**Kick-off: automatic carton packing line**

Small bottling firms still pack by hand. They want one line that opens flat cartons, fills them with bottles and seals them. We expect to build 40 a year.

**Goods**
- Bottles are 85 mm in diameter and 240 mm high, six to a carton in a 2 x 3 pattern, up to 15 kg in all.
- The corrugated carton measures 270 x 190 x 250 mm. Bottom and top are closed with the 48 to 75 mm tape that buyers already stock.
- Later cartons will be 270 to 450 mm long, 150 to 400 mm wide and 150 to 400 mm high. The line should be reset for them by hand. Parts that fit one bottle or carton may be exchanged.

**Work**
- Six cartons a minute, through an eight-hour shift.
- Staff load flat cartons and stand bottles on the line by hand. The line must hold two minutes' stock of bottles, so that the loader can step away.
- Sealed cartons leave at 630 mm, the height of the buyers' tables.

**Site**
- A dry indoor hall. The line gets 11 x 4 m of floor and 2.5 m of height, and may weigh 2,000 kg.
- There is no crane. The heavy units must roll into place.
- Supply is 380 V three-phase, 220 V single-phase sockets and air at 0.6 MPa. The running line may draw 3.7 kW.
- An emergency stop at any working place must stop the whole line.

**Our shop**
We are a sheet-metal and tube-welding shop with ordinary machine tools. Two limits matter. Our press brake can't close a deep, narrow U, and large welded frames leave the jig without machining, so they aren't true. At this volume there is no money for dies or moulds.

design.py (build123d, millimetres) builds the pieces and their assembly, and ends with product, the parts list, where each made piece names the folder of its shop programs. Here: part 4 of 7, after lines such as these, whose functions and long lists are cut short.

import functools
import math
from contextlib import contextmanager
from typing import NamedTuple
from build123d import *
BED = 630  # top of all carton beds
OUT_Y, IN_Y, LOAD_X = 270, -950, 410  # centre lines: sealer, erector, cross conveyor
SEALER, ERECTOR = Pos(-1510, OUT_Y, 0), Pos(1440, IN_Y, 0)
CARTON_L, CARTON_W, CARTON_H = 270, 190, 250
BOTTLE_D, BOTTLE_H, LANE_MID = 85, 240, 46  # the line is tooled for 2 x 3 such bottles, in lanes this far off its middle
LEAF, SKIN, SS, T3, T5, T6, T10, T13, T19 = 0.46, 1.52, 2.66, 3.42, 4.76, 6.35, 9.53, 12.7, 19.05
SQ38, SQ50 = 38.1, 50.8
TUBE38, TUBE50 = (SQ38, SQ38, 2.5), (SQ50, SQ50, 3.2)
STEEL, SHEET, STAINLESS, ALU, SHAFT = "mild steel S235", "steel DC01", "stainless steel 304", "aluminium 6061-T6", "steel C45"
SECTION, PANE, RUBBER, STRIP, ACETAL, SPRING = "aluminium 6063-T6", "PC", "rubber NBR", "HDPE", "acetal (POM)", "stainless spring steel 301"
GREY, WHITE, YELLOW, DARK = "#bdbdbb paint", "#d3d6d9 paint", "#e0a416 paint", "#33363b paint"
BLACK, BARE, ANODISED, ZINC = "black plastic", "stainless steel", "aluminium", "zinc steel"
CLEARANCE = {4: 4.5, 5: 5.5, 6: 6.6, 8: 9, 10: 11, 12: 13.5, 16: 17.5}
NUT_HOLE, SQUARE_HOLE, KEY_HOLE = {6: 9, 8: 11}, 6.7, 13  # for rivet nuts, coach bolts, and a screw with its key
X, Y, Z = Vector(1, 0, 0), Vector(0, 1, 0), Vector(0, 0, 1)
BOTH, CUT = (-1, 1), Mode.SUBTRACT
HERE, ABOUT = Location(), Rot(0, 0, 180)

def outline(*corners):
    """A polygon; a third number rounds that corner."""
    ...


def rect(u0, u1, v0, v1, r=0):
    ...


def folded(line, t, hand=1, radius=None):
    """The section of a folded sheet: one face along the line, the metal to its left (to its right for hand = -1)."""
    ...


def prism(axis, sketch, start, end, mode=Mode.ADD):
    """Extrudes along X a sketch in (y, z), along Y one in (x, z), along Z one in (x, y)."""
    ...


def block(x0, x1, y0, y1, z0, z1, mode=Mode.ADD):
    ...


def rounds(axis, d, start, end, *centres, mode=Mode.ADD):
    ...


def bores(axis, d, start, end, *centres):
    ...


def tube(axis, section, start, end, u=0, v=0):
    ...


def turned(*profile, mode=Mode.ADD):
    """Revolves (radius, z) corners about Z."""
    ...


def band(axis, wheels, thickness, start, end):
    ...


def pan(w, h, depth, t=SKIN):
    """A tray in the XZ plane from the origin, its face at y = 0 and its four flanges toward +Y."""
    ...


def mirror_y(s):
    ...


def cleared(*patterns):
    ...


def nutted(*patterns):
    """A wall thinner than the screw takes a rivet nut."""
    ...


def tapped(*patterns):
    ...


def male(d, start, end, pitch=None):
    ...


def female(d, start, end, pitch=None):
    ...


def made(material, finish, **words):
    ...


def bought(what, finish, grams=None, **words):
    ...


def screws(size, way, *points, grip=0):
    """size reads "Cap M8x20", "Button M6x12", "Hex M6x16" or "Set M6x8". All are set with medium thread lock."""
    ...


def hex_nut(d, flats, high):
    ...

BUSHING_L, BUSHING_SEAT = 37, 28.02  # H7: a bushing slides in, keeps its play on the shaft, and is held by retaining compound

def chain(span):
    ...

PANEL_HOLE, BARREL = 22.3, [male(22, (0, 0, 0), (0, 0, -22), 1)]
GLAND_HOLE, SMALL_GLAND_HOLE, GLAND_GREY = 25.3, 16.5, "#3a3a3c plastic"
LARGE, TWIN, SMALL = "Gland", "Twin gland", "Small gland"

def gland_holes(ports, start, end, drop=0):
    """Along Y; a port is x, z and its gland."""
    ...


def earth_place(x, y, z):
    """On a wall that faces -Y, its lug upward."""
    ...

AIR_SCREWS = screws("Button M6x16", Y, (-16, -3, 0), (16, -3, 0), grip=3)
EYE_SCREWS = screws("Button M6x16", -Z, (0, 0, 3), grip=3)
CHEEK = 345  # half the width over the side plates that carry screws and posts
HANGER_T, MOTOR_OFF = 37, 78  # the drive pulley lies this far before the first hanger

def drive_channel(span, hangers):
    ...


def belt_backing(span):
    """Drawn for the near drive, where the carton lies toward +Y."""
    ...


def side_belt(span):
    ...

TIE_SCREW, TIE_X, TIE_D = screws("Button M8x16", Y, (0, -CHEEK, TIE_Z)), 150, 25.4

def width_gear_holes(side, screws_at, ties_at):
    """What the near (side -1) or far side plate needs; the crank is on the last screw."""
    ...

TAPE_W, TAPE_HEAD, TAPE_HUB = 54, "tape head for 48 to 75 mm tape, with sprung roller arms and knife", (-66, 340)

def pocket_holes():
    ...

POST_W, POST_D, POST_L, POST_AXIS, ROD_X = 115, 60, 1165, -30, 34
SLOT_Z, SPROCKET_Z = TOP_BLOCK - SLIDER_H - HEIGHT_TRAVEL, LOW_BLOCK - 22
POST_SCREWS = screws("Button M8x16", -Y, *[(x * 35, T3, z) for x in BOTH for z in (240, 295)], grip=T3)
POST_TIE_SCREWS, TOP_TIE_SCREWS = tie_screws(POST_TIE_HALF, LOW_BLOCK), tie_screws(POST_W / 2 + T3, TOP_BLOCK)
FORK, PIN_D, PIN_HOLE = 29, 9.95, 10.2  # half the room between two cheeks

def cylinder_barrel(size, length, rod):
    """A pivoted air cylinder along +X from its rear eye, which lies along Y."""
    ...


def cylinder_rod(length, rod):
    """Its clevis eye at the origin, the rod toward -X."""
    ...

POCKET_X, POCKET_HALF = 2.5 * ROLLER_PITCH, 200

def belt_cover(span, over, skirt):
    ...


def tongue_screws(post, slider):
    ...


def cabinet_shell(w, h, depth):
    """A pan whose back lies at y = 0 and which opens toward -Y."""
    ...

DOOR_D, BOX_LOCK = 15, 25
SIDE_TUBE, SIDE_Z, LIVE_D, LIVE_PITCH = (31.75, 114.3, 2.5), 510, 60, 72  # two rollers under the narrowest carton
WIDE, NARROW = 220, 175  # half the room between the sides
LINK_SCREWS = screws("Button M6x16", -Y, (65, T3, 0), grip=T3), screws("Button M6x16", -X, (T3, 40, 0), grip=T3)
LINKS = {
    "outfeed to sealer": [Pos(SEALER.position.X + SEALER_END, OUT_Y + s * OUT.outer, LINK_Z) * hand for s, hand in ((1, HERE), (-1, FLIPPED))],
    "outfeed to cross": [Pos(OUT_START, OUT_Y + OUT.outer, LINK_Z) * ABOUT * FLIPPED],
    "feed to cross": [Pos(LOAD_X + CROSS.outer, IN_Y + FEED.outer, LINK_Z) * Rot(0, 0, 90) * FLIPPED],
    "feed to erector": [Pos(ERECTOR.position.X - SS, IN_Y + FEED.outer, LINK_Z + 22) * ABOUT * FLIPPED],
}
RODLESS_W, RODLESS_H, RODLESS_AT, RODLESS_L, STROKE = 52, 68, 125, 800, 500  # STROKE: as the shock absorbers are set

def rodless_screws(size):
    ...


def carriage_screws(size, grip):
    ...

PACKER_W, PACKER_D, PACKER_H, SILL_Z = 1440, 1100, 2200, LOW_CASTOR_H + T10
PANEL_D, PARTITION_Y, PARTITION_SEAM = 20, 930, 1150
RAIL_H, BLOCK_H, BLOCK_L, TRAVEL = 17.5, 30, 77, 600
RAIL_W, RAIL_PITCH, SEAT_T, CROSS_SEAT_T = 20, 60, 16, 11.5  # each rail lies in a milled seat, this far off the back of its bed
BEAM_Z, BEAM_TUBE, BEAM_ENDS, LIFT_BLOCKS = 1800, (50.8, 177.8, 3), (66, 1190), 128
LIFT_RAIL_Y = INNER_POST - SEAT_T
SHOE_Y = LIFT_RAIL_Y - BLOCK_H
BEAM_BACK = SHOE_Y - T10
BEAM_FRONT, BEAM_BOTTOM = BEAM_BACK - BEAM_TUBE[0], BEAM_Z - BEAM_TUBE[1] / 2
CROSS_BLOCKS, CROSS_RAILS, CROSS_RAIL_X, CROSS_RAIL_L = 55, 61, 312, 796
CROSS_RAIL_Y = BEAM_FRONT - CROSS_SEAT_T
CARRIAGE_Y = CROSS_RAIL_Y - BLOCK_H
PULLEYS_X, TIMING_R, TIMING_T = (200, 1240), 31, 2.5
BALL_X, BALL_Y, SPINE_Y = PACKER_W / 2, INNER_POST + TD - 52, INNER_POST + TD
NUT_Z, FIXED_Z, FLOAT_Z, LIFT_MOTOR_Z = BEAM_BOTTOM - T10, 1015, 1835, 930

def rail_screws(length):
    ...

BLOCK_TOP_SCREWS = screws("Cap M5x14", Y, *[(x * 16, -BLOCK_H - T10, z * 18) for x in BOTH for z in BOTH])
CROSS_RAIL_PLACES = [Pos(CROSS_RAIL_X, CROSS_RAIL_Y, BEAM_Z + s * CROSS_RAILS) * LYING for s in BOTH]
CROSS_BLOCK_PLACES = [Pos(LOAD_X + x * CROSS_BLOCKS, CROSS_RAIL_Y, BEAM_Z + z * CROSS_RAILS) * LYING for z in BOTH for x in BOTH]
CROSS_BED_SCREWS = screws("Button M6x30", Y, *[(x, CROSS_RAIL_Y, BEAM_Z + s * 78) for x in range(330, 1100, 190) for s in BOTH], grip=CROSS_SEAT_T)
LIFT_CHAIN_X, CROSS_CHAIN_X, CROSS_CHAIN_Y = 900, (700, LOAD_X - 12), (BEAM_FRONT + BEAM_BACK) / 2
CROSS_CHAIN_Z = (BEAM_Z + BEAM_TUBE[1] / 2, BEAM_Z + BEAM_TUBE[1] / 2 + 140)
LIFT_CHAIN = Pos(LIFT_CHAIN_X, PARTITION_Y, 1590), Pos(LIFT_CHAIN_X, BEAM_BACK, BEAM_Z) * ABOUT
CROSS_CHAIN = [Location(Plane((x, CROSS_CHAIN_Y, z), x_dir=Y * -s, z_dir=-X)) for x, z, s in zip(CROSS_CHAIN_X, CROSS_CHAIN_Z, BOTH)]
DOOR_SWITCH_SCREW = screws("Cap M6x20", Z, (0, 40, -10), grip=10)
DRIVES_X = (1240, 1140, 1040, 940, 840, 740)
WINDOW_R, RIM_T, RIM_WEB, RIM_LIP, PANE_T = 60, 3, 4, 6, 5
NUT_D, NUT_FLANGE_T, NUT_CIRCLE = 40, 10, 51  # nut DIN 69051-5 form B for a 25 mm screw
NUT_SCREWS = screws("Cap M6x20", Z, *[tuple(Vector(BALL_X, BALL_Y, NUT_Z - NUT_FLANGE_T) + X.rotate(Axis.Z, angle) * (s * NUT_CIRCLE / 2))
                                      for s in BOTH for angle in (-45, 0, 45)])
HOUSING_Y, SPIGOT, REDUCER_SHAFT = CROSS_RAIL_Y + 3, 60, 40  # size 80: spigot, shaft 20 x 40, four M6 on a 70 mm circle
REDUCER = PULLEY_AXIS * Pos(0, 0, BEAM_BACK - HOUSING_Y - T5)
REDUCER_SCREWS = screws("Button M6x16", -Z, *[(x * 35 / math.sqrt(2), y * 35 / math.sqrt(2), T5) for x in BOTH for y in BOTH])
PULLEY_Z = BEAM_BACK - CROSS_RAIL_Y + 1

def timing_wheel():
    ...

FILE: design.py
@bought("idler pulley AT10, 20 teeth, on sealed bearings and a stud", ANODISED, 200)
def make_timing_idler():
    with BuildPart() as pulley:
        timing_wheel()
        bores(Z, 17.1, 0, 28)
        bores(Z, 24, 25, 28)
    return pulley.part


TIMING_STUD_SCREW = screws("Cap M8x20", -Y, (PULLEYS_X[0], BEAM_BACK, BEAM_Z))


@bought("idler pulley AT10, 20 teeth, on sealed bearings and a stud", "steel", 140, threads=[female(8, (0, 0, 3), (0, 0, 23))])
def make_timing_stud():
    with BuildPart() as stud:
        turned((4, 3), (8.48, 3), (8.48, PULLEY_Z + 25.1), (11.5, PULLEY_Z + 25.1), (11.5, PULLEY_Z + 28), (0, PULLEY_Z + 28), (0, 23), (4, 23))
    return stud.part


@bought("timing belt AT10, 25 wide, steel cords", "#e2ded0 rubber", 330)
def make_timing_belt():
    # It is cut to length, and tensioned where its ends meet in the clamp; it is drawn endless
    with BuildPart() as belt:
        band(Y, [(x, BEAM_Z, TIMING_R) for x in PULLEYS_X], TIMING_T, CROSS_RAIL_Y - 27.5, CROSS_RAIL_Y - 2.5)
    return belt.part


CLAMP_SCREWS = screws("Cap M6x16", Y, *[(LOAD_X + s * 42, CARRIAGE_Y - T10, BEAM_Z + 20) for s in BOTH])


@bought("toothed belt clamp AT10 x 25", ANODISED, 130, threads=CLAMP_SCREWS.threads(T10))
def make_belt_clamp():
    with BuildPart() as clamp:
        block(LOAD_X - 55, LOAD_X + 55, CARRIAGE_Y, CROSS_RAIL_Y - 2.2, BEAM_Z + 12, BEAM_Z + 38)
        block(0, PACKER_W, CROSS_RAIL_Y - 27.5, CROSS_RAIL_Y, BEAM_Z + TIMING_R, BEAM_Z + TIMING_R + TIMING_T, CUT)
        tapped(CLAMP_SCREWS)
    return clamp.part


CROSS_BUFFERS = [Pos(x, CROSS_RAIL_Y, BEAM_Z + CROSS_RAILS + 6) for x in (CROSS_RAIL_X - 16, CROSS_RAIL_X + CROSS_RAIL_L + 16)]
BUFFER_SCREW, CROSS_HOME = screws("Cap M6x20", Y, (0, -10, 0)), Pos(LOAD_X - 140, BEAM_FRONT, BEAM_Z - CROSS_RAILS) * Rot(90, 0, 180)


@bought("rail end stop with urethane buffer", "#d8a030 plastic", 40)
def make_traverse_buffer():
    with BuildPart() as buffer:
        block(-15, 15, -26, 0, -16, 16)
        bores(Y, 11, -26, -10)
        cleared(BUFFER_SCREW)
    return buffer.part


@made(STEEL, WHITE)
def make_lift_beam():
    with BuildPart() as beam:
        tube(X, BEAM_TUBE, *BEAM_ENDS, CROSS_CHAIN_Y, BEAM_Z)
        bores(Y, 17, BEAM_FRONT, BEAM_FRONT + 5, (PULLEYS_X[0], BEAM_Z))
        cleared(TIMING_STUD_SCREW)
        nutted(CROSS_BED_SCREWS, EYE_SCREWS.at(CROSS_HOME), AIR_SCREWS.at(LIFT_CHAIN[1]), AIR_SCREWS.at(CROSS_CHAIN[0]))
    return beam.part


@made(STEEL, WHITE)
def make_reducer_housing():
    """Carries the beam on to its right shoe, and holds the reducer close behind the pulley."""
    low, high = BEAM_BOTTOM - T5, BEAM_BOTTOM + BEAM_TUBE[1] + T5
    with BuildPart() as housing:
        prism(X, folded([(BEAM_BACK, high), (HOUSING_Y, high), (HOUSING_Y, low), (BEAM_BACK, low)], T5), BEAM_ENDS[1] - 40, PACKER_W - BEAM_ENDS[0])
        bores(Y, SPIGOT + 0.2, HOUSING_Y, HOUSING_Y + T5, (PULLEYS_X[1], BEAM_Z))
        cleared(REDUCER_SCREWS.at(REDUCER))
    return housing.part


@made(ALU, ANODISED)
def make_traverse_bed():
    """Both rails' seats, and the shoulders between them, are milled in one set-up."""
    ends, land = (CROSS_RAIL_X - 32, CROSS_RAIL_X + CROSS_RAIL_L + 32), CROSS_RAILS - RAIL_W / 2
    with BuildPart() as bed:
        block(*ends, CROSS_RAIL_Y, BEAM_FRONT, BEAM_BOTTOM, BEAM_BOTTOM + BEAM_TUBE[1])
        block(*ends, BEAM_FRONT - T13, CROSS_RAIL_Y, BEAM_Z - land, BEAM_Z + land)
        for pattern in [*[rail_screws(CROSS_RAIL_L).at(p) for p in CROSS_RAIL_PLACES], *[BUFFER_SCREW.at(p) for p in CROSS_BUFFERS]]:
            bores(Y, pattern.d, CROSS_RAIL_Y, BEAM_FRONT, *[(p[0], p[2]) for p in pattern.points])
        cleared(CROSS_BED_SCREWS)
    return bed.part


@made(STEEL, WHITE)
def make_lift_shoe():
    """Faced and drilled after welding, so that both shoes lie in one plane."""
    with BuildPart() as shoe:
        prism(Y, rect(-30, 30, -LIFT_BLOCKS - 32, LIFT_BLOCKS + 32, 5), BEAM_BACK, SHOE_Y)
        cleared(*[BLOCK_TOP_SCREWS.at(Pos(0, LIFT_RAIL_Y, s * LIFT_BLOCKS)) for s in BOTH])
    return shoe.part


@made(STEEL, WHITE)
def make_nut_plate():
    with BuildPart() as plate:
        prism(Z, outline((BALL_X - 90, BEAM_FRONT + 8, 4), (BALL_X + 90, BEAM_FRONT + 8, 4), (BALL_X + 90, BEAM_BACK, 4), (BALL_X + 36, BALL_Y + 32, 8),
                         (BALL_X - 36, BALL_Y + 32, 8), (BALL_X - 90, BEAM_BACK, 4)), NUT_Z, BEAM_BOTTOM)
        bores(Z, NUT_D + 0.4, NUT_Z, BEAM_BOTTOM, (BALL_X, BALL_Y))
        bores(Z, 6, NUT_Z, BEAM_BOTTOM, *[p[:2] for p in NUT_SCREWS.points])
    return plate.part


FLANGE_Z = 1500
HEAD_PLATE_Z = FLANGE_Z - T10 - T13
HEAD_SCREWS = screws("Cap M8x20", -Z, *[(LOAD_X + x * 43, OUT_Y + y * 43, FLANGE_Z) for x in BOTH for y in BOTH])
GRIPPERS = [(LOAD_X + x * BOTTLE_D, OUT_Y + y * LANE_MID) for x in (-1, 0, 1) for y in BOTH]
GRIPPER_L, HEAD_VALVE = 110, Pos(LOAD_X, OUT_Y - SQ50 / 2, 1680)


@made(STEEL, WHITE)
def make_traverse_carriage():
    with BuildPart() as plate:
        prism(Y, rect(LOAD_X - 88, LOAD_X + 88, BEAM_Z - 90, BEAM_Z + 90, 6), CARRIAGE_Y - T10, CARRIAGE_Y)
        cleared(*[BLOCK_TOP_SCREWS.at(p) for p in CROSS_BLOCK_PLACES], CLAMP_SCREWS)
    return plate.part


@made(STEEL, WHITE)
def make_chain_carrier():
    y = CARRIAGE_Y - T10
    with BuildPart() as carrier:
        prism(X, folded([(y, BEAM_Z + 50), (y, CROSS_CHAIN_Z[1]), (CROSS_CHAIN_Y + 32, CROSS_CHAIN_Z[1])], T3), LOAD_X - 25, LOAD_X + 25)
        nutted(AIR_SCREWS.at(CROSS_CHAIN[1]))
    return carrier.part


@made(STEEL, WHITE)
def make_head_arm():
    with BuildPart() as arm:
        tube(Y, TUBE50, OUT_Y - SQ50 / 2 - 6, CARRIAGE_Y - T10, LOAD_X, BEAM_Z)
    return arm.part


@made(STEEL, WHITE)
def make_head_column():
    with BuildPart() as column:
        tube(Z, TUBE50, FLANGE_Z, BEAM_Z - SQ50 / 2, LOAD_X, OUT_Y)
        nutted(AIR_SCREWS.at(HEAD_VALVE))
    return column.part


@made(STEEL, WHITE)
def make_head_flange():
    with BuildPart() as flange:
        prism(Z, rect(LOAD_X - 56, LOAD_X + 56, OUT_Y - 56, OUT_Y + 56, 8), FLANGE_Z - T10, FLANGE_Z)
        bores(Z, 20, FLANGE_Z - T10, FLANGE_Z, (LOAD_X, OUT_Y))
        cleared(HEAD_SCREWS)
    return flange.part


@made(ALU, ANODISED)
def make_head_plate():
    with BuildPart() as plate:
        prism(Z, rect(LOAD_X - 112, LOAD_X + 112, OUT_Y - 70, OUT_Y + 70, 20), HEAD_PLATE_Z, HEAD_PLATE_Z + T13)
        bores(Z, 12, HEAD_PLATE_Z, FLANGE_Z, *GRIPPERS)
        bores(Z, 8, HEAD_PLATE_Z, FLANGE_Z, *[p[:2] for p in HEAD_SCREWS.points])
        bores(Z, 20, HEAD_PLATE_Z, FLANGE_Z, (LOAD_X, OUT_Y))
    return plate.part


@bought("inflatable bottle gripper 50 mm, 0.25 MPa, holds 60 N, M12 stud", "#d9d9d0 plastic", 210, threads=[male(12, (0, 0, 0), (0, 0, 12))])
def make_gripper():
    # Six grippers, for a 2 x 3 pattern
    with BuildPart() as cup:
        turned((0, 12), (0, -60), (16, -60), (16, 14 - GRIPPER_L), (23, -GRIPPER_L), (25, -GRIPPER_L), (25, -40), (12, -26), (12, 0), (6, 0), (6, 12))
    return cup.part


# A carton pusher: its paddle's face at x = 0, pushing toward -X, its axis 70 over the bed
PUSHER, PUSHER_Z, PUSHER_MID = "guided air cylinder 32 x 500 with shock absorbers and reed switches, 0.6 MPa", BED + 70, 310
PUSHER_PADDLE_SCREWS = screws("Button M6x12", X, *[(0, s * 36, PUSHER_Z) for s in BOTH])
PUSHER_SCREWS = screws("Cap M8x20", Z, *[(PUSHER_MID + x * 85, y * 36, PUSHER_Z - 24 - T6) for x in BOTH for y in BOTH])
PEDESTAL_FOOT = SILL_Z + SQ50
OUT_PUSHER = Pos(LOAD_X + WIDE + 24, OUT_Y, 0)

@bought(PUSHER, ANODISED, 4200, threads=PUSHER_SCREWS.threads(T6))
def make_pusher_cylinder():
    with BuildPart() as barrel:
        prism(X, rect(-50, 50, PUSHER_Z - 24, PUSHER_Z + 24, 4), 18, 610)
        bores(X, 16.1, 18, 590, (0, PUSHER_Z), (-30, PUSHER_Z + 6), (30, PUSHER_Z + 6))
        tapped(PUSHER_SCREWS)
    return barrel.part


@bought(PUSHER, "chrome", 2900, threads=PUSHER_PADDLE_SCREWS.threads(SS))
def make_pusher_rods():
    with BuildPart() as rods:
        block(SS, 17.9, -50, 50, PUSHER_Z - 22, PUSHER_Z + 22)
        rounds(X, 16, 17.9, 589, (0, PUSHER_Z), (-30, PUSHER_Z + 6), (30, PUSHER_Z + 6))
        tapped(PUSHER_PADDLE_SCREWS)
    return rods.part


@made(STAINLESS, BARE)
def make_pusher_paddle():
    # Pushes the filled carton to the sealer, and the erected one into the belts
    with BuildPart() as paddle:
        prism(Z, folded([(35, 85), (0, 85), (0, -85), (35, -85)], SS), PUSHER_Z - 55, PUSHER_Z + 55)
        cleared(PUSHER_PADDLE_SCREWS)
    return paddle.part


@made(STEEL, GREY)
def make_pedestal():
    with BuildPart() as column:
        tube(Z, TUBE50, PEDESTAL_FOOT, PUSHER_Z - 24 - T6, PUSHER_MID, 0)
    return column.part


@made(STEEL, GREY)
def make_pedestal_plate():
    with BuildPart() as plate:
        prism(Z, rect(PUSHER_MID - 100, PUSHER_MID + 100, -50, 50, 5), PUSHER_Z - 24 - T6, PUSHER_Z - 24)
        cleared(PUSHER_SCREWS)
    return plate.part


# The rear bay's electrics hang on the partition, and are drawn as seen from behind
REAR_WALL = Pos(PACKER_W, PARTITION_Y + SKIN, 0) * ABOUT
DRIVE_PLACES, PACKER_ROWS = [Pos(PACKER_W - x, -T10, 1330) for x in DRIVES_X], ((180, 1900), (500, 1900), (180, 1680), (880, 1400))
PACKER_EARTH = earth_place(247, -T10, 1532)
DRIVE_SCREWS = screws("Button M6x12", Y, (0, -4, 8), (0, -4, 192))


@made(STEEL, GREY)
def make_drive_plate():
    # Mounting plate of the servo drives and inverters
    with BuildPart() as plate:
        prism(Y, rect(150, 750, 1310, 1550, 5), -T10, 0)
        tapped(*[DRIVE_SCREWS.at(p) for p in DRIVE_PLACES])
    return plate.part


def drive_case(w, depth):
    block(-w / 2, w / 2, -4, 0, 0, 200)
    block(-w / 2, w / 2, -depth, -4, 18, 182)
    for k in range(5):
        block(-w / 2, w / 2, -14 - 9 * k, -10 - 9 * k, 172, 182, CUT)  # cooling slots
    cleared(DRIVE_SCREWS)


@bought("servo drive 380 V 1.5 kW with safe torque off and brake output", "#2e3238 plastic", 1600)
def make_servo_drive():
    with BuildPart() as case:
        drive_case(70, 128)
    return case.part


@bought("frequency inverter 380 V 0.4 kW with safe torque off", "#6c7078 plastic", 900)
def make_inverter():
    with BuildPart() as case:
        drive_case(72, 112)
    return case.part


# ---------------------------------------------------------------- erector, drawn from the middle of its outlet end
ERECTOR_L, ERECTOR_HALF, BODY_TOP, FRONT_TOP, GUARD_TOP = 2100, 500, 820, 620, 1500
BASE_TOP, RAIL_AT, HALF50 = SILL_Z + SQ50, ERECTOR_HALF - SQ50 / 2, SQ50 / 2
INSIDE, STUB_X = ERECTOR_HALF - SQ50, 950
# A blank is opened at FORMING_X, where its short flaps are folded; the pusher takes it on to the folders of the long ones.
FORMING_X, PICK_Y, ERECTOR_PUSHER = 982, CARTON_W / 2 - STROKE + 7, Pos(1365, 0, 0)  # at the pick face the cups' stems give 7 mm
CROSS_RAILS_X = (HALF50, 725, 990, 1340, ERECTOR_PUSHER.position.X + PUSHER_MID, ERECTOR_L - HALF50)
BEARERS_X, CHEEK_Z = (160, 660), (455, 650)
ERECTOR_PULLEY, ERECTOR_SPAN, ERECTOR_HEAD_X = 60, 680, 340
ERECTOR_POST, ERECTOR_SLIDER = Pos(565, -CHEEK, GUARD_TOP - POST_L), SLOT_Z + CARTON_H - 100
ERECTOR_SCREWS_X = (ERECTOR_POST.position.X, ERECTOR_PULLEY + MOTOR_OFF)
CHEEK_SCREWS = screws("Button M8x16", -Z, *[(x, -CHEEK + 20, CHEEK_Z[0] + T3) for x in BEARERS_X], grip=T3)
GUARD, GUARD_TUBE = 31.75, (31.75, 31.75, 3)
GUARD_Y, GUARD_X, GUARD_END, MULLIONS = ERECTOR_HALF - GUARD / 2, ERECTOR_L - GUARD / 2, -390, (560, 1540)
GUARD_FEET = [*[(x, GUARD_Y - 2) for x in (150, 1050, 1950)], *[(GUARD_X - 2, y) for y in (-280, 100)]]
GUARD_FOOT_SCREWS = screws("Button M6x16", -Z, *[(x, y, BODY_TOP + GUARD_TUBE[2]) for x, y in GUARD_FEET], grip=GUARD_TUBE[2])
CABINET, CABINET_W, CABINET_H, CABINET_D = Pos(0, -ERECTOR_HALF - SS, 210), 425, 595, 203
CABINET_EARTH = earth_place(285, -SKIN, 130)
CABINET_SCREWS = screws("Button M6x16", Y, *[(x, -SKIN, z) for x in (70, CABINET_W - 40) for z in (110, 330)], grip=SKIN)
CUP_WALL, CUP_Y, CUP_Z, CUP_RAILS_Z = ERECTOR_L - SQ50, 230, 605, (690, 790)
POST_HOLES_Z, ERECTOR_FEET_Y = (650, 740), 290
OUTLET_SCREWS = [screws("Button M8x20", X, *[(-SS, s * RAIL_AT, z) for z in levels], grip=SS) for s, levels in zip(BOTH, ((165, 545), (165, *POST_HOLES_Z)))]
ERECTOR_AIR = [Pos(x, INSIDE, BODY_TOP - HALF50) for x in (700, 830, 960)]
# The inverter ramps the belts down from this eye, and the carton's front comes to stand at FOLD_STOP, with 11 mm to spare either way
BELT_EYE, FOLD_STOP = Location(Plane((640, INSIDE, BODY_TOP - HALF50), x_dir=Z, z_dir=-Y)), 586
# A door in the rear wall, for the tape roll and the air unit
TAPE_DOOR, TAPE_DOOR_W, TAPE_DOOR_H, TAPE_DOOR_RIM = Pos(735, ERECTOR_HALF + SKIN, 125) * ABOUT, 570, 650, 22
TAPE_DOOR_SWITCH = Pos(560, ERECTOR_HALF + PANEL_D - 1, BODY_TOP - SQ50) * ABOUT
DECK_TOP, CASTORS_X = BASE_TOP + T5, (35, ERECTOR_L - 80)
ERECTOR_INLETS = {"Mains inlet": (92, 200), "Air inlet": (92, 690)}
CABINET_PORTS = [(230, 260, SMALL), (275, 260, TWIN), (320, 260, SMALL), (365, 260, SMALL), (100, 260, TWIN)]


@made(STEEL, WHITE)
def make_base_rail():
    with BuildPart() as rail:
        tube(X, TUBE50, 0, ERECTOR_L, 0, HALF50)
        bores(Z, 18, 0, 10, *[(x, 0) for x in CASTORS_X])
    return rail.part


@made(STEEL, GREY)
def make_rear_top_rail():
    with BuildPart() as rail:
        tube(X, TUBE50, 0, ERECTOR_L, RAIL_AT, BODY_TOP - HALF50)
        nutted(GUARD_FOOT_SCREWS, *[AIR_SCREWS.at(p) for p in ERECTOR_AIR], EYE_SCREWS.at(BELT_EYE), DOOR_SWITCH_SCREW.at(TAPE_DOOR_SWITCH))
    return rail.part


@made(STEEL, WHITE)
def make_base_cross_rail():
    with BuildPart() as rail:
        tube(Y, TUBE50, -INSIDE, INSIDE, 0, HALF50)
        bores(Z, 18, 0, 10, *[(0, s * ERECTOR_FEET_Y) for s in BOTH])  # for the levelling feet; in the inner rails they drain
    return rail.part


@made(STEEL, GREY)
def make_right_top_rail():
    with BuildPart() as rail:
        tube(Y, TUBE50, -ERECTOR_HALF, INSIDE, ERECTOR_L - HALF50, BODY_TOP - HALF50)
        bores(Z, CLEARANCE[16], BODY_TOP - 10, BODY_TOP, (ERECTOR_L - HALF50, -RAIL_AT))
        nutted(GUARD_FOOT_SCREWS)
    return rail.part


@bought("eye bolt DIN 580 M16", ZINC, 280, threads=[male(16, (0, 0, 0), (0, 0, -27))])
def make_eye_bolt():
    with BuildPart() as eye:
        turned((0, -27), (8, -27), (8, 0), (17.5, 0), (14, 13), (0, 13))
        with Locations(Pos(0, 0, 34) * Rot(90, 0, 0)):
            Torus(24.5, 7)
    return eye.part


@made(STEEL, WHITE)
def make_erector_post():
    """All are drilled alike, for the outlet panel or the cup rails' bed."""
    with BuildPart() as post:
        tube(Z, TUBE50, BASE_TOP, BODY_TOP - SQ50)
        nutted(OUTLET_SCREWS[1].at(Pos(-HALF50, -RAIL_AT, 0)))
    return post.part


@made(STEEL, WHITE)
def make_front_post():
    with BuildPart() as post:
        tube(Z, TUBE50, BASE_TOP, FRONT_TOP - SQ50)
        nutted(OUTLET_SCREWS[0].at(Pos(-HALF50, RAIL_AT, 0)))
    return post.part


@made(STEEL, WHITE)
def make_front_top_rail():
    with BuildPart() as rail:
        tube(X, TUBE50, 0, STUB_X + HALF50, -RAIL_AT, FRONT_TOP - HALF50)
    return rail.part


@made(STEEL, GREY)
def make_bearer_post():
    with BuildPart() as post:
        tube(Z, TUBE50, BASE_TOP, CHEEK_Z[0] - SQ50)
    return post.part


@made(STEEL, GREY)
def make_cheek_bearer():
    with BuildPart() as bar:
        tube(Y, TUBE50, -ERECTOR_HALF + 3, ERECTOR_HALF - 3, 0, CHEEK_Z[0] - HALF50)
        bores(Z, NUT_HOLE[8], CHEEK_Z[0] - 10, CHEEK_Z[0], *[(0, s * CHEEK_SCREWS.points[0][1]) for s in BOTH])
    return bar.part


@made(STEEL, GREY)
def make_folder_deck():
    with BuildPart() as deck:
        prism(Z, outline((670, -240, 5), (800, -240, 5), (900, -70), (1375, -70, 5), (1375, 70, 5), (900, 70), (800, 240, 5), (670, 240, 5)), BASE_TOP, DECK_TOP)
        nutted(*[FOLDER_FOOT_SCREWS.at(p) for p in FOLDERS.values()])
    return deck.part


@made(STEEL, "#b9bbb6 paint")
def make_outlet_panel():
    with BuildPart() as panel:
        prism(X, outline((-ERECTOR_HALF, SILL_Z), (ERECTOR_HALF, SILL_Z), (ERECTOR_HALF, BODY_TOP), (270, BODY_TOP, 8), (270, SIDE_Z - 8, 8), (-240, SIDE_Z - 8, 8),
                         (-240, FRONT_TOP, 8), (-ERECTOR_HALF, FRONT_TOP)), -SS, 0)
        nutted(LINK_SCREWS[1].at(ERECTOR.inverse() * LINKS["feed to erector"][0]))
        cleared(*OUTLET_SCREWS)
    return panel.part


@made(STEEL, "#c8cac6 paint")
def make_outlet_rib():
    with BuildPart() as rib:
        prism(X, rect(-240, 270, -8, 8, 2), -SS - T3, -SS)
    return rib.part


@made(STEEL, WHITE)
def make_front_panel():
    with BuildPart() as panel:
        block(0, STUB_X - HALF50, -ERECTOR_HALF - SS, -ERECTOR_HALF, SILL_Z, FRONT_TOP)
        gland_holes(CABINET_PORTS, -600, 0)
        nutted(CABINET_SCREWS.at(CABINET))
    return panel.part


def tape_doorway():
    return rect(TAPE_DOOR_RIM, TAPE_DOOR_W - TAPE_DOOR_RIM, TAPE_DOOR_RIM, TAPE_DOOR_H - TAPE_DOOR_RIM, 12)


@made(SHEET, GREY)
def make_erector_rear_panel():
    # The rear and right walls are closed like the front
    x, _, z = TAPE_DOOR.position
    with BuildPart() as panel:
        block(0, ERECTOR_L, ERECTOR_HALF, ERECTOR_HALF + SKIN, SILL_Z + 5, BODY_TOP - 5)
        bores(Y, GLAND_HOLE, 0, 600, *ERECTOR_INLETS.values())
        prism(Y, Pos(x - TAPE_DOOR_W, z) * tape_doorway(), 0, 600, CUT)
    return panel.part


@made(SHEET, GREY)
def make_tape_door_frame():
    with BuildPart() as frame:
        cabinet_shell(TAPE_DOOR_W, TAPE_DOOR_H, PANEL_D)
        prism(Y, tape_doorway(), -SKIN, 0, CUT)
    return frame.part


@made(SHEET, GREY)
def make_tape_door():
    with BuildPart() as door:
        pan(TAPE_DOOR_W, TAPE_DOOR_H, DOOR_D)
        bores(Y, PANEL_HOLE, 0, 2, (BOX_LOCK, TAPE_DOOR_H / 2))
    return door.part


@made(SHEET, GREY)
def make_erector_right_panel():
    with BuildPart() as panel:
        block(ERECTOR_L, ERECTOR_L + SKIN, -ERECTOR_HALF, ERECTOR_HALF, SILL_Z + 5, BODY_TOP - 5)
    return panel.part


def erector_cheek(side):
    y = side * CHEEK
    prism(X, folded([(y, CHEEK_Z[1]), (y, CHEEK_Z[0]), (side * (CHEEK - 34), CHEEK_Z[0])], T3, -side), 95, 685)
    width_gear_holes(side, ERECTOR_SCREWS_X, (ERECTOR_HEAD_X - TIE_X, ERECTOR_HEAD_X + TIE_X))
    cleared(POST_SCREWS.at(Pos(ERECTOR_POST.position.X, y, ERECTOR_POST.position.Z) * (HERE if side < 0 else ABOUT)), CHEEK_SCREWS if side < 0 else mirror_y(CHEEK_SCREWS))


@made(STEEL, GREY)
def make_near_cheek():
    with BuildPart() as cheek:
        erector_cheek(-1)
    return cheek.part


@made(STEEL, GREY)
def make_far_cheek():
    with BuildPart() as cheek:
        erector_cheek(1)
    return cheek.part


def runner(s):
    """Carries the carton over the tape head"""
    end = FOLD_STOP - 14 - ERECTOR_HEAD_X  # short of the hanging flaps
    prism(X, folded([(s * TAPE_W, 462), (s * TAPE_W, BED), (s * (TAPE_W + 20), BED)], T3, -s), -310, end)
    block(-310, -POCKET_HALF + 8, -100, 100, 400, 590, CUT)
    block(POCKET_HALF - 8, end, -100, 100, 400, 590, CUT)
    pocket_holes()


@made(STEEL, GREY)
def make_near_runner():
    with BuildPart() as rail:
        runner(-1)
    return rail.part


@made(STEEL, GREY)
def make_far_runner():
    with BuildPart() as rail:
        runner(1)
    return rail.part


@bought("roller chain 06B", "blackened steel", 300)
def make_erector_width_chain():
    with BuildPart() as loop:
        chain(ERECTOR_SCREWS_X[0] - ERECTOR_SCREWS_X[1])
    return loop.part


@made(STEEL, YELLOW)
def make_erector_drive_channel():
    with BuildPart() as channel:
        drive_channel(ERECTOR_SPAN, [x - ERECTOR_PULLEY for x in ERECTOR_SCREWS_X])
    return channel.part


@made(STEEL, YELLOW)
def make_erector_belt_backing():
    with BuildPart() as backing:
        belt_backing(ERECTOR_SPAN)
    return backing.part


@bought("endless rough-top belt 72 mm wide", "#1f2a26 rubber", 520)
def make_erector_belt():
    with BuildPart() as belt:
        side_belt(ERECTOR_SPAN)
    return belt.part


@made(SHEET, YELLOW)
def make_erector_belt_cover():
    with BuildPart() as cover:
        belt_cover(ERECTOR_SPAN, 60, 722)
    return cover.part


# The top plate rides 3 mm over the open flaps
PLATE_Z, EAR_X = BED + CARTON_H + CARTON_W / 2 + 3, ERECTOR_POST.position.X + 10
BAR_X, BAR_Z = EAR_X + T3 + HALF50, 1045
PLATE_HALF = 230
TOP_PLATE_SCREWS = screws("Button M8x16", Z, *[(BAR_X, s * (PLATE_HALF - 18), PLATE_Z) for s in BOTH])  # their heads stand beside the widest carton


@made(STEEL, GREY)
def make_top_plate_bar():
    with BuildPart() as bar:
        tube(Y, TUBE50, 12 - CHEEK, CHEEK - 12, BAR_X, BAR_Z)
    return bar.part


@made(STEEL, GREY)
def make_top_plate_ear():
    near, _ = tongue_screws(ERECTOR_POST, ERECTOR_SLIDER)
    y, top = near.points[1][1], near.points[1][2] + 13
    with BuildPart() as ear:
        prism(X, rect(-22, 22, BAR_Z - HALF50 + 6, top, 4), EAR_X, EAR_X + T3)
        cleared(near.at(Pos(0, -y, 0)))
    return ear.part


@made(STEEL, GREY)
def make_standoff():
    with BuildPart() as post:
        rounds(Z, 19.05, PLATE_Z + SS, BAR_Z - HALF50)
        tapped(screws("Button M8x16", Z, (0, 0, PLATE_Z)))
    return post.part


@made(STAINLESS, BARE)
def make_top_plate():
    with BuildPart() as plate:
        prism(X, folded([(-PLATE_HALF, PLATE_Z + 25), (-PLATE_HALF, PLATE_Z), (PLATE_HALF, PLATE_Z), (PLATE_HALF, PLATE_Z + 25)], SS), 230, 880)
        cleared(TOP_PLATE_SCREWS)
    return plate.part


TOP_TIE_AT = [TOP_TIE_SCREWS[0].at(ERECTOR_POST), mirror_y(TOP_TIE_SCREWS[0].at(ERECTOR_POST))]


@made(STEEL, GREY)
def make_top_tie():
    x = ERECTOR_POST.position.X - POST_W / 2
    with BuildPart() as tie:
        prism(Y, folded([(x - 30, GUARD_TOP - 55), (x, GUARD_TOP - 55), (x, GUARD_TOP)], T3), 8 - CHEEK - POST_D, CHEEK + POST_D - 8)
        cleared(*TOP_TIE_AT)
    return tie.part


# A flap folder: its pivot along Y through the origin; the paddle hangs beside the flap and swings up toward +X
FOLDER_OFF, FOLDER_REACH, FOLDER_CRANK, FOLDER_EYE, FOLDER_EAR = 38, 130, (-25, 25), (-25, -235), 68
CREASE_Z, FOLDER_OUT, SIDE_FOLDER_X = BED + 1, FOLDER_OFF + 6, 735  # the paddles hang 6 mm off the flaps
FOLDER_Z = CREASE_Z - FOLDER_OFF
FOLDERS = {"front flap folder": Pos(FORMING_X - FOLDER_OUT, 0, FOLDER_Z), "rear flap folder": Pos(FORMING_X + CARTON_L + FOLDER_OUT, 0, FOLDER_Z) * ABOUT,
           "near flap folder": Pos(SIDE_FOLDER_X, -CARTON_W / 2 - FOLDER_OUT, FOLDER_Z) * Rot(0, 0, 90),
           "far flap folder": Pos(SIDE_FOLDER_X, CARTON_W / 2 + FOLDER_OUT, FOLDER_Z) * Rot(0, 0, -90)}
FOLDER_FOOT_Z, FOLDER_SET = DECK_TOP + T5 - FOLDER_Z, (-20, 40)  # a folder can be set this far inward and outward
FOLDER_FOOT_SCREWS = screws("Button M8x20", -Z, *[(-5, s * 48, FOLDER_FOOT_Z) for s in BOTH], grip=T5)


@made(STEEL, GREY)
def make_folder_foot():
    with BuildPart() as foot:
        prism(Z, rect(-62, 50, -62, 62, 6), FOLDER_FOOT_Z - T5, FOLDER_FOOT_Z)
        for x, y, z in FOLDER_FOOT_SCREWS.points:
            prism(Z, rect(x + FOLDER_SET[0] - 4.3, x + FOLDER_SET[1] + 4.3, y - 4.3, y + 4.3, 4.2), z - T5, z, CUT)
    return foot.part


@made(STEEL, GREY)
def make_folder_cheek():
    # Four folders close the bottom flaps from below
    with BuildPart() as cheek:
        prism(Y, outline((-55, FOLDER_FOOT_Z), (10, FOLDER_FOOT_Z), (14, 14, 12), (-FOLDER_EAR, 14, 4), (-FOLDER_EAR, -16, 4), (-55, -40, 20)), -FORK - T3, -FORK)
        bores(Y, PIN_HOLE, -40, 0, (0, 0), FOLDER_EYE)
    return cheek.part


@made(STEEL, GREY)
def make_flap_tongue():
    """Holds the short flaps up while the long ones close under it"""
    x, top = FORMING_X - FOLDER_OUT - FOLDER_EAR + 7, CREASE_Z + 3 + T3
    with BuildPart() as tongue:
        prism(Y, folded([(x, FOLDER_Z - 14), (x, top - 13), (x - 22.5, top), (640, top)], T3), -FORK, FORK)
    return tongue.part


@made(STEEL, YELLOW)
def make_folder_lever():
    face = FOLDER_OFF - T3
    with BuildPart() as lever:
        prism(Y, outline((face, -120), (face, -12), (19, 19, 10), (-6, 19, 4), (-24, 38, 8), (-38, 24, 8), (-14.6, 4, 4), (-14.6, -16, 8), (14, -40, 8), (24, -120)), -T6 / 2, T6 / 2)
        bores(Y, 22.2, -T6, T6)
        bores(Y, PIN_HOLE, -T6, T6, FOLDER_CRANK)
    return lever.part


@made(STEEL, YELLOW)
def make_folder_paddle():
    with BuildPart() as paddle:
        prism(X, outline((-45, -12, 4), (-45, -FOLDER_REACH, 30), (45, -FOLDER_REACH, 30), (45, -12, 4)), FOLDER_OFF - T3, FOLDER_OFF)
    return paddle.part


END_REACH, END_HEEL, END_RAMP, END_RAMP_ANGLE = 147, 30, 25, 15


@made(STEEL, YELLOW)
def make_end_paddle():
    """Raised, the two make a deck up to the tongue, with gaps of 16 and 31 under a flap of 95; their tips are ramps."""
    a = math.radians(END_RAMP_ANGLE)
    with BuildPart() as paddle:
        prism(Y, folded([(FOLDER_OFF, END_HEEL), (FOLDER_OFF, -END_REACH), (FOLDER_OFF - END_RAMP * math.sin(a), -END_REACH - END_RAMP * math.cos(a))], T3, -1), -45, 45)
    return paddle.part


FOLDER_CYLINDER = "air cylinder 32 x 50 with rear eye, rod clevis, cushions and reed switches, 0.6 MPa"


@bought(FOLDER_CYLINDER, ANODISED, 520)
def make_folder_cylinder():
    with BuildPart() as barrel:
        cylinder_barrel(44, 165, 12)
    return barrel.part


@bought(FOLDER_CYLINDER, "chrome", 200)
def make_folder_rod():
    with BuildPart() as rod:
        cylinder_rod(math.dist(FOLDER_CRANK, FOLDER_EYE) - 82, 12)
    return rod.part


# The cup carriage runs along Y on the right wall, on two profile rails and four blocks, which take all of the beam's moment.
# Its cylinder only pushes, by a slot that takes the gusset's toe
CUP_SPAN, CUP_FACE, CUP_SEAT = (-50, STROKE), CUP_WALL - T19, CUP_WALL - SEAT_T
CUP_PLATE_X, CUP_ARM_Z, CUP_TOE_Z = CUP_SEAT - BLOCK_H - T10, 876, 657
CUP_RODLESS = Location(Plane((CUP_FACE, CUP_Y - CUP_SPAN[0] + RODLESS_AT, CUP_Z), x_dir=-Y, z_dir=-X))
CUP_RODLESS_SCREWS = rodless_screws("Button M6x16")
ALONG_WALL = Location(Plane((0, 0, 0), x_dir=Z, z_dir=Y))  # turns an upright rail to lie along +Y and look toward -X
CUP_RAIL_PLACES = [Pos(CUP_SEAT, CUP_Y - sum(CUP_SPAN) / 2 - CROSS_RAIL_L / 2, z) * ALONG_WALL for z in CUP_RAILS_Z]
CUP_BLOCK_PLACES = [Pos(CUP_SEAT, CUP_Y + s * CROSS_BLOCKS, z) * ALONG_WALL for z in CUP_RAILS_Z for s in BOTH]
CUP_POSTS = [Pos(0, y, 0) for y in (-340, 0, 340)]
CUP_BED_SCREWS = screws("Button M8x30", X, *[(CUP_FACE, 0, z) for z in POST_HOLES_Z], grip=T19)
CUP_CHAIN_X = 1930
CUP_POST_X, CUP_ROWS, CUP_STEM = FORMING_X + CARTON_L / 2, (690, 825), CUP_Y - SQ38 / 2 - T6 - CARTON_W / 2


@made(ALU, ANODISED)
def make_cup_rail_bed():
    """Both seats are milled in one set-up; the rails lie on their lower shoulders."""
    with BuildPart() as bed:
        block(CUP_FACE, CUP_WALL, -425, 435, BODY_TOP - 254, BODY_TOP)
        for z, place in zip(CUP_RAILS_Z, CUP_RAIL_PLACES):
            block(CUP_FACE, CUP_SEAT, -INSIDE, INSIDE, z - RAIL_W / 2, z + RAIL_W / 2 + 0.5, CUT)
            bores(X, 5, CUP_SEAT, CUP_WALL, *[p[1:] for p in rail_screws(CROSS_RAIL_L).at(place).points])
        bores(X, 6, CUP_FACE, CUP_WALL, *[p[1:] for p in CUP_RODLESS_SCREWS.at(CUP_RODLESS).points])
        cleared(*[CUP_BED_SCREWS.at(p) for p in CUP_POSTS])
    return bed.part


CUP_DRIVER_SCREWS = carriage_screws("Button M6x16", T6).at(CUP_RODLESS * Pos(-CUP_SPAN[0], 0, 0))


@made(STEEL, ZINC)
def make_cup_driver():
    x = CUP_FACE - RODLESS_H
    with BuildPart() as driver:
        prism(X, outline((CUP_Y - 50, CUP_Z - 26, 5), (CUP_Y + 50, CUP_Z - 26, 5), (CUP_Y + 50, CUP_Z + 26, 5), (CUP_Y + 24, CUP_TOE_Z + 10, 5),
                         (CUP_Y - 24, CUP_TOE_Z + 10, 5), (CUP_Y - 50, CUP_Z + 26, 5)), x - T6, x)
        prism(X, rect(CUP_Y - T6 / 2 - 0.3, CUP_Y + T6 / 2 + 0.3, CUP_TOE_Z - 15, CUP_TOE_Z + 20, 1), x - T6, x, CUT)
        cleared(CUP_DRIVER_SCREWS)
    return driver.part


@made(STEEL, "#77747c paint")
def make_cup_carriage():
    with BuildPart() as plate:
        prism(X, outline((CUP_Y - 88, 643, 5), (CUP_Y + 88, 643, 5), (CUP_Y + 88, 850), (CUP_Y + 40, CUP_ARM_Z + 36, 5), (CUP_Y - 40, CUP_ARM_Z + 36, 5), (CUP_Y - 88, 850)),
              CUP_PLATE_X, CUP_PLATE_X + T10)
        cleared(*[BLOCK_TOP_SCREWS.at(p) for p in CUP_BLOCK_PLACES])
    return plate.part


@made(STEEL, "#77747c paint")
def make_cup_gusset():
    x, z = CUP_PLATE_X, CUP_ARM_Z - HALF50
    with BuildPart() as rib:
        prism(Y, outline((x, z), (x - 100, z), (x - 100, z - 8), (x - 26, z - 60), (x - 14, z - 115), (x - 14, CUP_TOE_Z + 12, 5), (x - 41, CUP_TOE_Z + 12, 3),
                         (x - 41, CUP_TOE_Z - 12, 3), (x, CUP_TOE_Z - 12)), CUP_Y - T6 / 2, CUP_Y + T6 / 2)
    return rib.part


EJECTOR = Pos(CUP_POST_X + 130, CUP_Y + HALF50, CUP_ARM_Z + 10) * ABOUT


@made(STEEL, GREY)
def make_cup_beam():
    with BuildPart() as beam:
        tube(X, TUBE50, CUP_POST_X - 30, CUP_PLATE_X, CUP_Y, CUP_ARM_Z)
        nutted(AIR_SCREWS.at(EJECTOR))
    return beam.part


@made(STEEL, GREY)
def make_cup_post():
    with BuildPart() as post:
        tube(Z, TUBE38, CUP_ROWS[0] - 25, CUP_ARM_Z - HALF50, CUP_POST_X, CUP_Y)
    return post.part


@made(STEEL, GREY)
def make_cup_arm():
    with BuildPart() as arm:
        prism(Y, rect(-108, 108, -17, 17, 8), -T6, 0)
        bores(Y, 12, -T6, 0, (-88, 0), (88, 0))
    return arm.part


@bought("suction cup 50 mm, silicone, on a sprung M12 stem", "#cfd4d8 rubber", 130, threads=[male(12, (0, 0, 0), (0, 0, 16))])
def make_suction_cup():
    with BuildPart() as cup:
        turned((2, 16), (2, 12 - CUP_STEM), (23, -CUP_STEM), (25, -CUP_STEM), (11, 16 - CUP_STEM), (11, 28 - CUP_STEM), (5, 28 - CUP_STEM), (5, -8), (10, -8), (10, 0), (6, 0), (6, 16))
    return cup.part


@bought("ISO4035 M12", ZINC)
def make_cup_nut():
    with BuildPart() as nut:
        hex_nut(12, 18, 6)
    return nut.part


@bought("vacuum ejector with solenoid valve and vacuum switch, 24 V, -50 kPa", "#3a62a8 plastic", 180)
def make_ejector():
    with BuildPart() as ejector:
        block(-27, 27, -3, 0, -12, 10)
        block(-45, 45, -24, 0, -36, -12)
        cleared(AIR_SCREWS)
    return ejector.part


@bought("valve terminal, three 5/2 solenoid valves 24 V 3 W", ANODISED, 750)
def make_valve_terminal():
    with BuildPart() as bank:
        block(-27, 27, -3, 0, -12, 10)
        block(-50, 50, -25, 0, -110, -12)
        for x in (-44, -12, 20):
            block(x, x + 24, -60, -25, -104, -18)
        cleared(AIR_SCREWS)
    return bank.part


# The cups draw a blank FREE_PULL clear of the stack before its short panel meets the opening rail, so that it opens into free room
FREE_PULL, OPENING_R, OPENING_X, OPENING_Z = 160, 120, FORMING_X + CARTON_L + 3, 785
OPENING_POST, OPENING = (CROSS_RAILS_X[4], PICK_Y + T5 + SQ38 / 2), Pos(0, FREE_PULL, 0)
OPENING_SCREWS = screws("Button M6x16", Y, *[(OPENING_POST[0], PICK_Y, OPENING_Z + z) for z in (-9, 9)], grip=T5)


@made(STEEL, GREY)
def make_opening_rail_post():
    with BuildPart() as post:
        tube(Z, TUBE38, BASE_TOP, OPENING_Z + 25, *OPENING_POST)
        nutted(OPENING_SCREWS)
    return post.part


def setting_slots(left, right):
    """The piece can be set so far to each side."""
    for x, y, z in OPENING_SCREWS.points:
        prism(Y, rect(x - right - 3.3, x + left + 3.3, z - 3.3, z + 3.3, 3.2), y, y + T5, CUT)


@made(STAINLESS, BARE)
def make_opening_rail():
    """The blank's short panel is drawn along its curve and swings square. Drawn at the pick face."""
    with BuildPart() as rail:
        prism(Z, folded([(OPENING_X, -FREE_PULL), (OPENING_X, PICK_Y), (OPENING_POST[0] + 36, PICK_Y)], T5, radius=OPENING_R), OPENING_Z - 19, OPENING_Z + 19)
        setting_slots(20, 15)
    return rail.part


@made(STAINLESS, BARE)
def make_opening_rail_web():
    x, y, end = OPENING_X + T5, PICK_Y + T5, OPENING_POST[0] - 36
    with BuildPart() as web:
        prism(Z, outline((x, -FREE_PULL - 5), (x, y, OPENING_R), (end, y), (end, y + 20), (x + 80, y + 80, 60), (x + 15, -FREE_PULL - 5)), OPENING_Z - T3 / 2, OPENING_Z + T3 / 2)
    return web.part


@made(STAINLESS, BARE)
def make_right_blank_gate():
    """Holds the stack back by 12 mm of its right edge"""
    with BuildPart() as gate:
        prism(Y, rect(FORMING_X + CARTON_L + CARTON_W - 12, OPENING_POST[0] + 76, OPENING_Z - 80, OPENING_Z + 40, 8), PICK_Y, PICK_Y + T5)
        setting_slots(60, 95)
    return gate.part


@made(STEEL, WHITE)
def make_blank_gate():
    """Guides the stack's left edge; the cups pull the first blank past its lip."""
    x = STUB_X + HALF50
    with BuildPart() as gate:
        prism(Z, folded([(x, 6 - ERECTOR_HALF), (x, PICK_Y + T3), (FORMING_X + 12, PICK_Y + T3)], T3, -1), 520, 830)
    return gate.part


# The magazine is drawn along its slope: -Y runs outward and up, and z = 0 is the top of its beams
MAGAZINE_SLOPE, MAGAZINE_L, MAGAZINE_TUBE = 25, 1200, (SQ50, 101.6, 3.2)
MAGAZINE = Pos(0, -405, 345) * Rot(-MAGAZINE_SLOPE, 0, 0)
MAGAZINE_MID, MAGAZINE_HALF, MAGAZINE_RODS = 1165, 124, 50
ROD_ENDS, FEED_ROD_Z, SHOE_L = (17, -1190), -45, 2 * BUSHING_L
BRACKET_X = MAGAZINE_HALF + SQ50
MAGAZINE_SCREWS = screws("Button M8x20", X, *[(MAGAZINE_MID - BRACKET_X - T6, y, s * 26.5 - MAGAZINE_TUBE[1] / 2) for y in (-110, -195) for s in BOTH], grip=T6)
BLANK_RAIL_SCREWS = screws("Button M6x16", -X, *[(MAGAZINE_MID - MAGAZINE_HALF + SS, y, -14) for y in (-300, -1000)], grip=SS)
FEED_ROD_SCREWS = [screws("Button M8x16", Y * s, *[(MAGAZINE_MID + x * MAGAZINE_RODS, y - s * T6, FEED_ROD_Z) for x in BOTH]) for y, s in zip(ROD_ENDS, (-1, 1))]
SHOE_AT = ROD_ENDS[1]
SHOE_CLAMP = (MAGAZINE_MID + MAGAZINE_RODS, SHOE_AT + SHOE_L - 14)
BLANK_PUSHER_SCREWS = screws("Cap M6x16", -Z, *[(MAGAZINE_MID + s * 18, SHOE_AT + 16, FEED_ROD_Z + 22 + SS) for s in BOTH])


def mirror_x(s, x=MAGAZINE_MID):
    return s._replace(way=Vector(-s.way.X, s.way.Y, s.way.Z), points=[(2 * x - p[0], p[1], p[2]) for p in s.points])


def on_slope(y, z):
    return tuple((MAGAZINE * Pos(0, y, z)).position)[1:]


@made(STEEL, GREY)
def make_magazine_beam():
    """Drawn as the left one; the right one is turned over."""
    with BuildPart() as beam:
        tube(Y, MAGAZINE_TUBE, -MAGAZINE_L, ROD_ENDS[0] + 10, MAGAZINE_MID - MAGAZINE_HALF - HALF50, -MAGAZINE_TUBE[1] / 2)
        nutted(MAGAZINE_SCREWS, BLANK_RAIL_SCREWS, mirror_x(BLANK_RAIL_SCREWS).at(turned_over((MAGAZINE_MID, 0, -MAGAZINE_TUBE[1] / 2), Y)))
    return beam.part


@made(STEEL, GREY)
def make_magazine_tie():
    with BuildPart() as tie:
        block(MAGAZINE_MID - MAGAZINE_HALF, MAGAZINE_MID + MAGAZINE_HALF, 0, T6, -94, -8)
        bores(Y, CLEARANCE[8], 0, T6, *[(MAGAZINE_MID + s * MAGAZINE_RODS, FEED_ROD_Z) for s in BOTH])
    return tie.part


@made(STEEL, "#9fa4aa paint")
def make_magazine_bracket():
    x = MAGAZINE_MID - BRACKET_X
    with BuildPart() as bracket:
        prism(X, outline((-INSIDE + 5, BASE_TOP), (-290, BASE_TOP), (*on_slope(-12, -4), 8), (*on_slope(-215, -4), 8), (*on_slope(-215, -100), 8), (-INSIDE + 5, 215, 20)), x - T6, x)
        cleared(MAGAZINE_SCREWS.at(MAGAZINE))
    return bracket.part


# The rails are set half a carton's width under the crease: they stand at their lowest, for one 400 wide, and go up 105 for this one
BLANK_EDGE = CREASE_Z - 400 / 2
BLANK_RISE = (0, CREASE_Z - 150 / 2 - BLANK_EDGE)


@made(STAINLESS, BARE)
def make_blank_rail():
    """The blanks stand on its edge, which ends in a lip at the pick face."""
    x, rise, slots = MAGAZINE_MID - MAGAZINE_HALF, BLANK_RISE[1], [p[1:] for p in BLANK_RAIL_SCREWS.at(MAGAZINE).points]
    with BuildPart() as rail:
        prism(X, outline((*on_slope(-1180, -4), 5), on_slope(-1140, -4), on_slope(-1120, -45), on_slope(-22, -45), (PICK_Y + 14, 338, 8), (PICK_Y + 14, BLANK_EDGE + 8, 4),
                         (PICK_Y, BLANK_EDGE + 8), (PICK_Y, BLANK_EDGE), (*on_slope(-1180, 66), 5)), x, x + SS)
        for y, z in slots:
            prism(X, rect(y - 18, y + 18, z - rise - 15, z, 10), x, x + SS)
            prism(X, rect(y - 3.3, y + 3.3, z - rise - 3, z + 3, 3.2), x, x + SS, CUT)
    return rail.part


FEED_ROD_ENDS = [p._replace(points=[(0, p.points[0][1], FEED_ROD_Z)]) for p in FEED_ROD_SCREWS]


@bought("hardened guide shaft 16 h6, ends tapped M8", "chrome", 1890, threads=[t for p in FEED_ROD_ENDS for t in p.threads(T6)])
def make_magazine_rod():
    with BuildPart() as rod:
        rounds(Y, 16, ROD_ENDS[1], ROD_ENDS[0], (0, FEED_ROD_Z))
        tapped(*FEED_ROD_ENDS)
    return rod.part


@made(ALU, ANODISED)
def make_magazine_shoe():
    with BuildPart() as shoe:
        prism(Y, rect(MAGAZINE_MID - 72, MAGAZINE_MID + 72, FEED_ROD_Z - 22, FEED_ROD_Z + 22, 4), SHOE_AT, SHOE_AT + SHOE_L)
        bores(Y, BUSHING_SEAT, SHOE_AT, SHOE_AT + SHOE_L, *[(MAGAZINE_MID + s * MAGAZINE_RODS, FEED_ROD_Z) for s in BOTH])
        bores(Z, 6, FEED_ROD_Z - 22, FEED_ROD_Z, SHOE_CLAMP)
        tapped(BLANK_PUSHER_SCREWS)
    return shoe.part


@bought("knurled thumb screw M6 x 20 with brass tip", BLACK, 14, threads=[male(6, (0, 0, -2), (0, 0, -20))])
def make_thumb_screw():
    """Parks the pusher while blanks are loaded"""
    with BuildPart() as screw:
        turned((0, 0), (2, 0), (2, -2), (3, -2), (3, -20), (6, -20), (6, -26), (14, -26), (14, -34), (0, -34))
    return screw.part


@made(STAINLESS, BARE)
def make_blank_pusher():
    z, y, lean = FEED_ROD_Z + 22, SHOE_AT + SHOE_L - 2, math.radians(MAGAZINE_SLOPE)
    with BuildPart() as plate:
        prism(X, folded([(SHOE_AT + 4, z), (y, z), (y - 460 * math.sin(lean), z + 460 * math.cos(lean))], SS), MAGAZINE_MID - 110, MAGAZINE_MID + 110)
        cleared(BLANK_PUSHER_SCREWS)
    return plate.part


# Guards: a welded aluminium frame, with panes screwed to its outside
PANE_Z = (BODY_TOP + 4, GUARD_TOP - 4)
REAR_PANES = [("Outer guard pane", 4, MULLIONS[0] - 5), ("Middle guard pane", MULLIONS[0] + 1, MULLIONS[1] - MULLIONS[0] - 2), ("Outer guard pane", MULLIONS[1] + 1, MULLIONS[0] - 5)]
RIGHT_PANE, RIGHT_PANE_W = Pos(ERECTOR_L, ERECTOR_HALF - 4, 0) * Rot(0, 0, -90), ERECTOR_HALF - GUARD_END - 8
HANDLE_SCREWS = screws("Button M6x16", -Y, *[(490, PANE_T, z) for z in (1180, 1290)])


def pane_screws(w):
    """A pane stands from y = 0 toward +Y."""
    return screws("Button M6x16", -Y, *[(x, PANE_T, z) for x in (60 + GUARD * (w == RIGHT_PANE_W), w - 60) for z in (BODY_TOP + GUARD / 2, GUARD_TOP - GUARD / 2)], grip=PANE_T)


def guard_pane(w):
    prism(Y, rect(0, w, *PANE_Z, 4), 0, PANE_T)
    bores(Y, 8, 0, PANE_T, *[(p[0], p[2]) for p in pane_screws(w).points])  # wide, so that the pane can grow


@made(PANE, "clear")
def make_outer_guard_pane():
    with BuildPart() as pane:
        guard_pane(REAR_PANES[0][2])
    return pane.part


@made(PANE, "clear")
def make_middle_guard_pane():
    with BuildPart() as pane:
        guard_pane(REAR_PANES[1][2])
        bores(Y, 8, 0, PANE_T, *[(p[0], p[2]) for p in HANDLE_SCREWS.points])
    return pane.part


@made(PANE, "clear")
def make_right_guard_pane():
    with BuildPart() as pane:
        guard_pane(RIGHT_PANE_W)
    return pane.part


@bought("bow handle 110 mm", BLACK, 60, threads=HANDLE_SCREWS.threads(PANE_T))
def make_pane_handle():
    with BuildPart() as handle:
        prism(X, outline((0, 1170), (0, 1190), (-28, 1190, 6), (-28, 1280, 6), (0, 1280), (0, 1300), (-44, 1300, 16), (-44, 1170, 16)), 480, 500)
        tapped(HANDLE_SCREWS)
    return handle.part


REAR_PANE_SCREWS = [pane_screws(w).at(Pos(x, ERECTOR_HALF, 0)) for _, x, w in REAR_PANES]
